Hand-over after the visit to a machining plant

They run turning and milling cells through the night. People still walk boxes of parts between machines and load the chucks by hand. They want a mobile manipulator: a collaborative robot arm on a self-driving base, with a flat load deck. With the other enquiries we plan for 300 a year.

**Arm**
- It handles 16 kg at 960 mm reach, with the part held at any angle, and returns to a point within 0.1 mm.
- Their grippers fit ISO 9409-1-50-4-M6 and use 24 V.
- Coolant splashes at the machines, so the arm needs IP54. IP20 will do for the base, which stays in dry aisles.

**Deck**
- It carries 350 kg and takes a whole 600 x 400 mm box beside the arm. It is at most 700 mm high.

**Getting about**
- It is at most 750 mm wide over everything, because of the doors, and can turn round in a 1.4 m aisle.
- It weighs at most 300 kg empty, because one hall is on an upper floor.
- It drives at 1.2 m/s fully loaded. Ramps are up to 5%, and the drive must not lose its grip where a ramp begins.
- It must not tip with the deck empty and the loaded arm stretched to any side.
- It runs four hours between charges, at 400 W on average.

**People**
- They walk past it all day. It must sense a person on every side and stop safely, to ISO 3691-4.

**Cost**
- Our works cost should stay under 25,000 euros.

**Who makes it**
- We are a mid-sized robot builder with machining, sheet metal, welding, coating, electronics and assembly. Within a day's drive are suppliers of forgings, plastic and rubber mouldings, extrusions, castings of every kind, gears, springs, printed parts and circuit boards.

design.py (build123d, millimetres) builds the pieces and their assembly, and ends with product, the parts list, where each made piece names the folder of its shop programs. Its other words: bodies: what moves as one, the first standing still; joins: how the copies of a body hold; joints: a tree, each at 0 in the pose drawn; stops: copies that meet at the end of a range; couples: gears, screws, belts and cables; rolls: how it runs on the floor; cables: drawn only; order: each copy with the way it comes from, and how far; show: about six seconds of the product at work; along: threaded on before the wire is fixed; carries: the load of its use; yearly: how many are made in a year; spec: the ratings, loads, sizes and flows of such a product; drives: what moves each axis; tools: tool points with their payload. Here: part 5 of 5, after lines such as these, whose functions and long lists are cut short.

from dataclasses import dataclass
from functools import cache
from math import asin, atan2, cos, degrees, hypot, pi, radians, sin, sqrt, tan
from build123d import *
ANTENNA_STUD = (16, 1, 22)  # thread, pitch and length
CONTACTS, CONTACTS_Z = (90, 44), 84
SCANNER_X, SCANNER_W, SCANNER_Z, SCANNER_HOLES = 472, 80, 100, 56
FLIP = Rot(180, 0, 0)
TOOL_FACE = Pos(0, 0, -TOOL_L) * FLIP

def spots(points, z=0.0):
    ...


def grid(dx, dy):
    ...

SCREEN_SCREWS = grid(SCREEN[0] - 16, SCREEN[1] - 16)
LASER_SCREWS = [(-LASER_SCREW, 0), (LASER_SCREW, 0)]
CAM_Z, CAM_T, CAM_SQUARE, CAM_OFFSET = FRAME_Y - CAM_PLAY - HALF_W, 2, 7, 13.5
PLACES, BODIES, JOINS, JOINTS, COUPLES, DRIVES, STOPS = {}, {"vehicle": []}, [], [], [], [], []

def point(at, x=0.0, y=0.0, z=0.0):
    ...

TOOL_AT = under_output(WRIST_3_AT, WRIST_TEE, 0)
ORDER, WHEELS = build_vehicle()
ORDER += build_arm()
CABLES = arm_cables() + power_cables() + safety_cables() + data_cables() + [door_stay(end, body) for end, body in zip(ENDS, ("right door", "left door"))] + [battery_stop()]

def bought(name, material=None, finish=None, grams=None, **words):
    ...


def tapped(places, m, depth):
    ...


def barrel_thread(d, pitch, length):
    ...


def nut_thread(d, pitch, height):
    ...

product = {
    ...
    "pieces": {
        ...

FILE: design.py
        "Flanged bush": bought("flanged composite bush 25 x 28 x 21.5, steel-backed PTFE", "bronze", "bronze", 26),
        "Pivot clip": bought("retaining ring for a 25 mm shaft, DIN 471, 1.2 thick", "spring steel", "blackened steel", 2, flexible=True),
        "Clinch nut": bought("CLINCH M4"),
        "Arm controller": bought("robot controller 48 V DC, 2 kW peak, with safety inputs and brake release input", "steel", "light grey paint", 14000),
        "Battery": bought("lithium iron phosphate battery 51.2 V 40 Ah with protection board, thermistor, CAN port and two handles", "steel", "#27509b paint", 22000),
        "Computer": bought("fanless industrial computer 24 V 40 W, six Ethernet ports, two CAN ports", "aluminium", "black paint", 1400),
        "Safety controller": bought("modular safety controller 24 V, 36 inputs, 8 safe output pairs, 8 plain outputs, Ethernet", "PA6", "yellow plastic", 420),
        "Converter": bought("DC converter 48 V to 24 V, 15 A", "aluminium", "aluminium", 500),
        "Fuse block": bought("fuse block 58 V, two banks of four maxi blade fuses, with a minus bar", "PA6", "black plastic", 160),
        "Control fuse block": bought("fuse block 32 V, four mini blade fuses, with a minus bar", "PA6", "black plastic", 60),
        "Breaker": bought("DC circuit breaker 63 A, 2 poles", "PA6", "white plastic", 240),
        "Contactor": bought("DC contactor 100 A, coil 24 V", "PA6", "black plastic", 350),
        "Braking resistor": bought("braking resistor 5 ohm 200 W, aluminium case, with thermal cut-out", "aluminium", "aluminium", 480),
        "Radio": bought("wireless client 24 V 6 W", "aluminium", "dark grey paint", 260),
        "Wheel driver": bought("servo driver 48 V, 20 A, 60 A peak, with safe torque off and brake release input", "aluminium", "black paint", 520),
        "Inertial sensor": bought("inertial sensor 24 V", "aluminium", "orange paint", 55),
        "Code camera": bought("floor code camera 24 V", "aluminium", "black paint", 110),
        "Safety scanner": bought("safety laser scanner 270 degrees, 24 V 4 W, with Ethernet", "aluminium", "#c8161e paint", 500, threads=tapped([at * FLIP for at in spots(grid(SCANNER_HOLES, SCANNER_HOLES))], 5, 9)),
        "Safety scanner window": bought("safety laser scanner 270 degrees, 24 V 4 W, with Ethernet", "PC", "#a8141c plastic", 170),
        "Side laser": bought("obstacle laser sensor, 24 V 3 W", "aluminium", "white paint", 90, threads=tapped([at * FLIP for at in spots(LASER_SCREWS)], 4, 8)),
        "Side laser window": bought("obstacle laser sensor, 24 V 3 W", "PC", "#a8141c plastic", 40),
        "Bumper": bought("safety contact edge 18 x 12, 24 V, self-adhesive, 8k2", "rubber", "black rubber", 170),
        "Front lamp strip": bought("LED strip module 24 V 1 W, 56 x 10, self-adhesive", "PC", "white plastic", 3),
        "Rear lamp strip": bought("LED strip module 24 V 1 W, 60 x 10, self-adhesive", "PC", "white plastic", 5),
        "Base stop button": bought("emergency stop button 22 mm, 40 mm head, twist release, 2 NC, yellow collar", "PA6", "#f5d020 plastic", 42, threads=barrel_thread(22, 1.5, 14)),
        "Base stop head": bought("emergency stop button 22 mm, 40 mm head, twist release, 2 NC, yellow collar", "PA6", "#e01818 plastic", 12),
        "Corner stop button": bought("emergency stop button 22 mm, 30 mm head, twist release, 2 NC, yellow collar", "PA6", "#f5d020 plastic", 40, threads=barrel_thread(22, 1.5, 14)),
        "Corner stop head": bought("emergency stop button 22 mm, 30 mm head, twist release, 2 NC, yellow collar", "PA6", "#e01818 plastic", 9),
        "Start button": bought("illuminated push button 22 mm with black bezel, momentary, 1 NO, 24 V", "PA6", "black plastic", 30, threads=barrel_thread(22, 1.5, 14)),
        "Start button lens": bought("illuminated push button 22 mm with black bezel, momentary, 1 NO, 24 V", "PC", "#2a8a90 plastic", 2),
        "Mode selector": bought("selector switch 22 mm, 2 positions, 24 V", "PA6", "black plastic", 30, threads=barrel_thread(22, 1.5, 14)),
        "Mode selector knob": bought("selector switch 22 mm, 2 positions, 24 V", "PA6", "black plastic", 4),
        "Brake release switch": bought("selector switch 22 mm, spring return, 2 NO, 60 V 6 A", "PA6", "black plastic", 34, threads=barrel_thread(22, 1.5, 14)),
        "Brake release knob": bought("selector switch 22 mm, spring return, 2 NO, 60 V 6 A", "PA6", "black plastic", 4),
        "Signal lamp": bought("signal lamp 19 mm, green, 24 V 0.5 W", "PC", "#a9cfa6 plastic", 12, threads=barrel_thread(19, 1, 14)),
        "Reset button": bought("panel push button 19 mm, momentary, 1 NO, lit red 24 V", "stainless steel", "#e8c0c4 plastic", 18, threads=barrel_thread(19, 1, 14)),
        "Service socket": bought("panel socket M19 with cap, Ethernet", "PA6", "black plastic", 20, threads=barrel_thread(19, 1, 14)),
        "Panel nut 22": bought("panel nut M22 x 1.5", "PA6", "black plastic", 3, threads=nut_thread(22, 1.5, 6)),
        "Panel nut 19": bought("panel nut M19 x 1", "brass", "nickel", 3, threads=nut_thread(19, 1, 3)),
        "Lock barrel": bought("cam lock 19 x 22, cam 35, keyed alike", "zinc die-cast", "chrome", 26, threads=barrel_thread(19, 1, 22)),
        "Lock plug": bought("cam lock 19 x 22, cam 35, keyed alike", "zinc die-cast", "chrome", 22, threads=tapped([Pos(0, 0, CAM_Z - CAM_T + 0.2) * FLIP], 4, 9.8)),
        "Lock cam": bought("cam lock 19 x 22, cam 35, keyed alike", "zinc steel", "zinc steel", 10),
        "Lock nut": bought("cam lock 19 x 22, cam 35, keyed alike", "zinc steel", "zinc steel", 3, threads=nut_thread(19, 1, 3)),
        "Hinge post leaf": bought("concealed weld-on hinge 50 for a loose pin of 6, steel", "mild steel", "steel", 30),
        "Hinge door leaf": bought("concealed weld-on hinge 50 for a loose pin of 6, steel", "mild steel", "steel", 19),
        "Hinge pin": bought("hinge pin 6 x 49, knurled under its head", "steel C45", "zinc steel", 12),
        "Touch screen": bought("touch panel 12 inch, 24 V 15 W", "aluminium and glass", "black plastic", 1900, threads=tapped([at * FLIP for at in spots(SCREEN_SCREWS)], 4, 7)),
        "Charging contact block": bought("charging collector, 2 poles and a pilot contact, 60 V 40 A", "PBT", "black plastic", 50, threads=tapped([at * FLIP for at in spots([(j * (CONTACTS[0] / 2 - 12), 0) for j in (-1, 1)])], 4, 7)),
        "Charging contacts": bought("charging collector, 2 poles and a pilot contact, 60 V 40 A", "copper", "nickel", 34),
        "Fan": bought("fan 80 x 25, 24 V 2 W", "PBT", "black plastic", 80),
        "Fan filter": bought("fan filter 92 x 92, washable G3 mat in a frame of magnet strip", "ferrite magnet strip, polyester mat", "black plastic", 22),
        "Antenna": bought("low puck antenna 2.4 and 5 GHz, stud M16 x 1, with coaxial lead", "ABS", "black plastic", 30, threads=barrel_thread(*ANTENNA_STUD)),
        "Antenna nut": bought("panel nut M16 x 1", "brass", "nickel", 6, threads=nut_thread(*ANTENNA_STUD[:2], 4)),
        "Lead grommet": bought("sleeve grommet for a 40 mm hole, 34 inside", "rubber", "black rubber", 6),
        "Riser grommet": bought("sleeve grommet for a 60 mm hole, 54 inside", "rubber", "black rubber", 11),
        "Foot gland": bought("closed sleeve grommet for a 60 mm hole, NBR, its web pierced for three cores", "rubber NBR", "black rubber", 19),
        "Dowel": bought("ISO2338 8x16"),
        "Button screw M3x16": bought("ISO7380 M3x16"),
        "Button screw M4x8": bought("ISO7380 M4x8"),
        "Button screw M4x12": bought("ISO7380 M4x12"),
        "Cap screw M3x6": bought("ISO4762 M3x6"),
        "Cap screw M3x8": bought("ISO4762 M3x8"),
        "Cap screw M3x10": bought("ISO4762 M3x10"),
        "Cap screw M3x20": bought("ISO4762 M3x20"),
        "Cap screw M4x8": bought("ISO4762 M4x8"),
        "Cap screw M4x10": bought("ISO4762 M4x10"),
        "Cap screw M4x12": bought("ISO4762 M4x12"),
        "Cap screw M4x25": bought("ISO4762 M4x25"),
        "Cap screw M4x30": bought("ISO4762 M4x30"),
        "Cap screw M5x8": bought("ISO4762 M5x8"),
        "Cap screw M5x12": bought("ISO4762 M5x12"),
        "Cap screw M5x20": bought("ISO4762 M5x20"),
        "Cap screw M5x30": bought("ISO4762 M5x30"),
        "Cap screw M6x16": bought("ISO4762 M6x16"),
        "Cap screw M6x20": bought("ISO4762 M6x20"),
        "Cap screw M8x10": bought("ISO4762 M8x10"),
        "Cap screw M8x12": bought("ISO4762 M8x12"),
        "Cap screw M10x20": bought("ISO4762 M10x20"),
        "Countersunk screw M4x12": bought("ISO10642 M4x12"),
        "Countersunk screw M5x16": bought("ISO10642 M5x16"),
        "Countersunk screw M6x16": bought("ISO10642 M6x16"),
        "Set screw M3x8": bought("ISO4026 M3x8"),
    },
    "bodies": BODIES,
    "joins": JOINS,
    "joints": JOINTS,
    "couples": COUPLES,
    # With 16 kg at full stretch J2 holds up to 278 N m and J3 129 N m. The brakes hold 400, 200 and 80 N m, each under its reducer's repeated peak.
    "drives": DRIVES,
    "stops": STOPS,
    "rolls": {"along": [1, 0, 0], "wheels": WHEELS},
    "tools": [{"on": "Tool flange-1", "at": point(TOOL_AT * TOOL_FACE), "payload_kg": 16}],
    "carries": [{"on": ["Deck mat-1"], "newtons": 3430}],
    # Supply rails
    #   51.2 V battery, 63 A: battery, breaker (red and black, 10 mm2), fuse block. The rear contacts charge it at 40 A, to 57.6 V, through the second contactor and a 50 A fuse (10 mm2).
    #   51.2 V drives, 60 A: drive contactor (16 mm2), back to the fuse block's second bank, and from there to the arm controller (40 A fuse, 10 mm2) and each wheel driver (25 A fuse, 4 mm2).
    #   51.2 V brake release, 5 A fuse, ahead of the drive contactor (grey). The vehicle shuts down at 10% of charge, and the rest is kept for this.
    #   48 V arm, 15 A, 30 A peak, limited by the controller: from drive board to drive board through the centre tubes (red and black, 2.5 mm2, XT30), to the tool board and its 2 A fuse.
    #   24 V control, 15 A: converter (10 A fuse), control fuse block, and on red leads to the safety controller (5 A), the computer (5 A) and each fan (1 A); the first two feed their devices in the signal cables.
    #   3.3 V, 1 A on each board, and 24 V, 1 A at the tool, from step-down converters.
    #   All rails are extra-low voltage, so no metal needs an earth. A cable of several cores is drawn as one
    # Drivers and inputs
    #   J1 to J6: motor on the bridge of its own drive board (three orange leads), its thermistor on an input (grey, JST SH), brake on a switch with a Zener clamp (two grey leads, JST PH),
    #     both read heads soldered to it. J1 and J2 take 22 A, 33 A peak (2.5 mm2, MR60); J3 13 A, 20 A peak, and the wrists 4 A, 8 A peak (1.5 mm2, MR30).
    #     EtherCAT runs beside the arm's supply (blue); both enter J1 and J2 by the centre tube, J3 to J6 by the branch. The controller burns braking energy in the resistor.
    #   Tool: teach button and M8 socket on the tool board (grey leads), which also carries the light ring's LEDs.
    #   Wheels: each motor on its wheel driver (orange, 2.5 mm2); encoder and brake on the same driver (grey); both drivers on the computer's bus (blue).
    #   Safety controller (yellow): in, seven stop buttons, two scanners, two bumpers, two side lasers, start, reset, selector and the dock's pilot contact; out, on safe pairs,
    #     both contactors, torque-off of arm and of wheels, and each scanner's field; on plain outputs, the signal lamp and the lamps in start and reset.
    #     A stop is of category 1: the drives ramp down and close their eight brakes, and after 1 s the torque-off inputs and the drive contactor open.
    #     The charge contactor closes only when the pilot contact is made and the computer asks for it, so the contacts are dead off the dock.
    #   Brake release: while the switch is held, with torque off, the wheel drivers lift their brakes, and the arm controller feeds the arm 1 A and lifts the brake of the one joint that is pushed.
    #   Computer (blue): arm controller, safety controller, both scanners, the battery's CAN port, radio (black coaxial lead to its antenna), inertial sensor, code camera,
    #     touch screen and service socket; four corner lamps (grey).
    "cables": CABLES,
    "order": ORDER,
    "show": [{"move": {"roll": 500}, "seconds": 1.1},
             {"move": {"J1": -70, "J2": 5, "J3": -25, "J4": -50, "J5": -50, "J6": 180}, "seconds": 1.2},
             {"move": {"J1": -100, "J2": 35, "J3": -30, "J4": -85, "J5": 0, "J6": -180}, "seconds": 1.3},
             {"move": {"J1": -12, "J2": 10, "J3": -25, "J4": -105, "J5": 0, "J6": -90}, "seconds": 1.2},
             {"move": {"J1": -12, "J2": 23, "J3": -12, "J4": -79, "J5": 0, "J6": -90}, "seconds": 0.7},
             {"move": {"J1": 0, "J2": 0, "J3": 0, "J4": 0, "J5": 0, "J6": 0}, "seconds": 0.9}],
    "spec": {"grams": 236000,
             "volts": 51.2, "watts": 400, "run_hours": 4, "ip": 20,  # of the vehicle, with its open vents
             "mates": [["Tool flange-1", "PCD 50"]]},
}
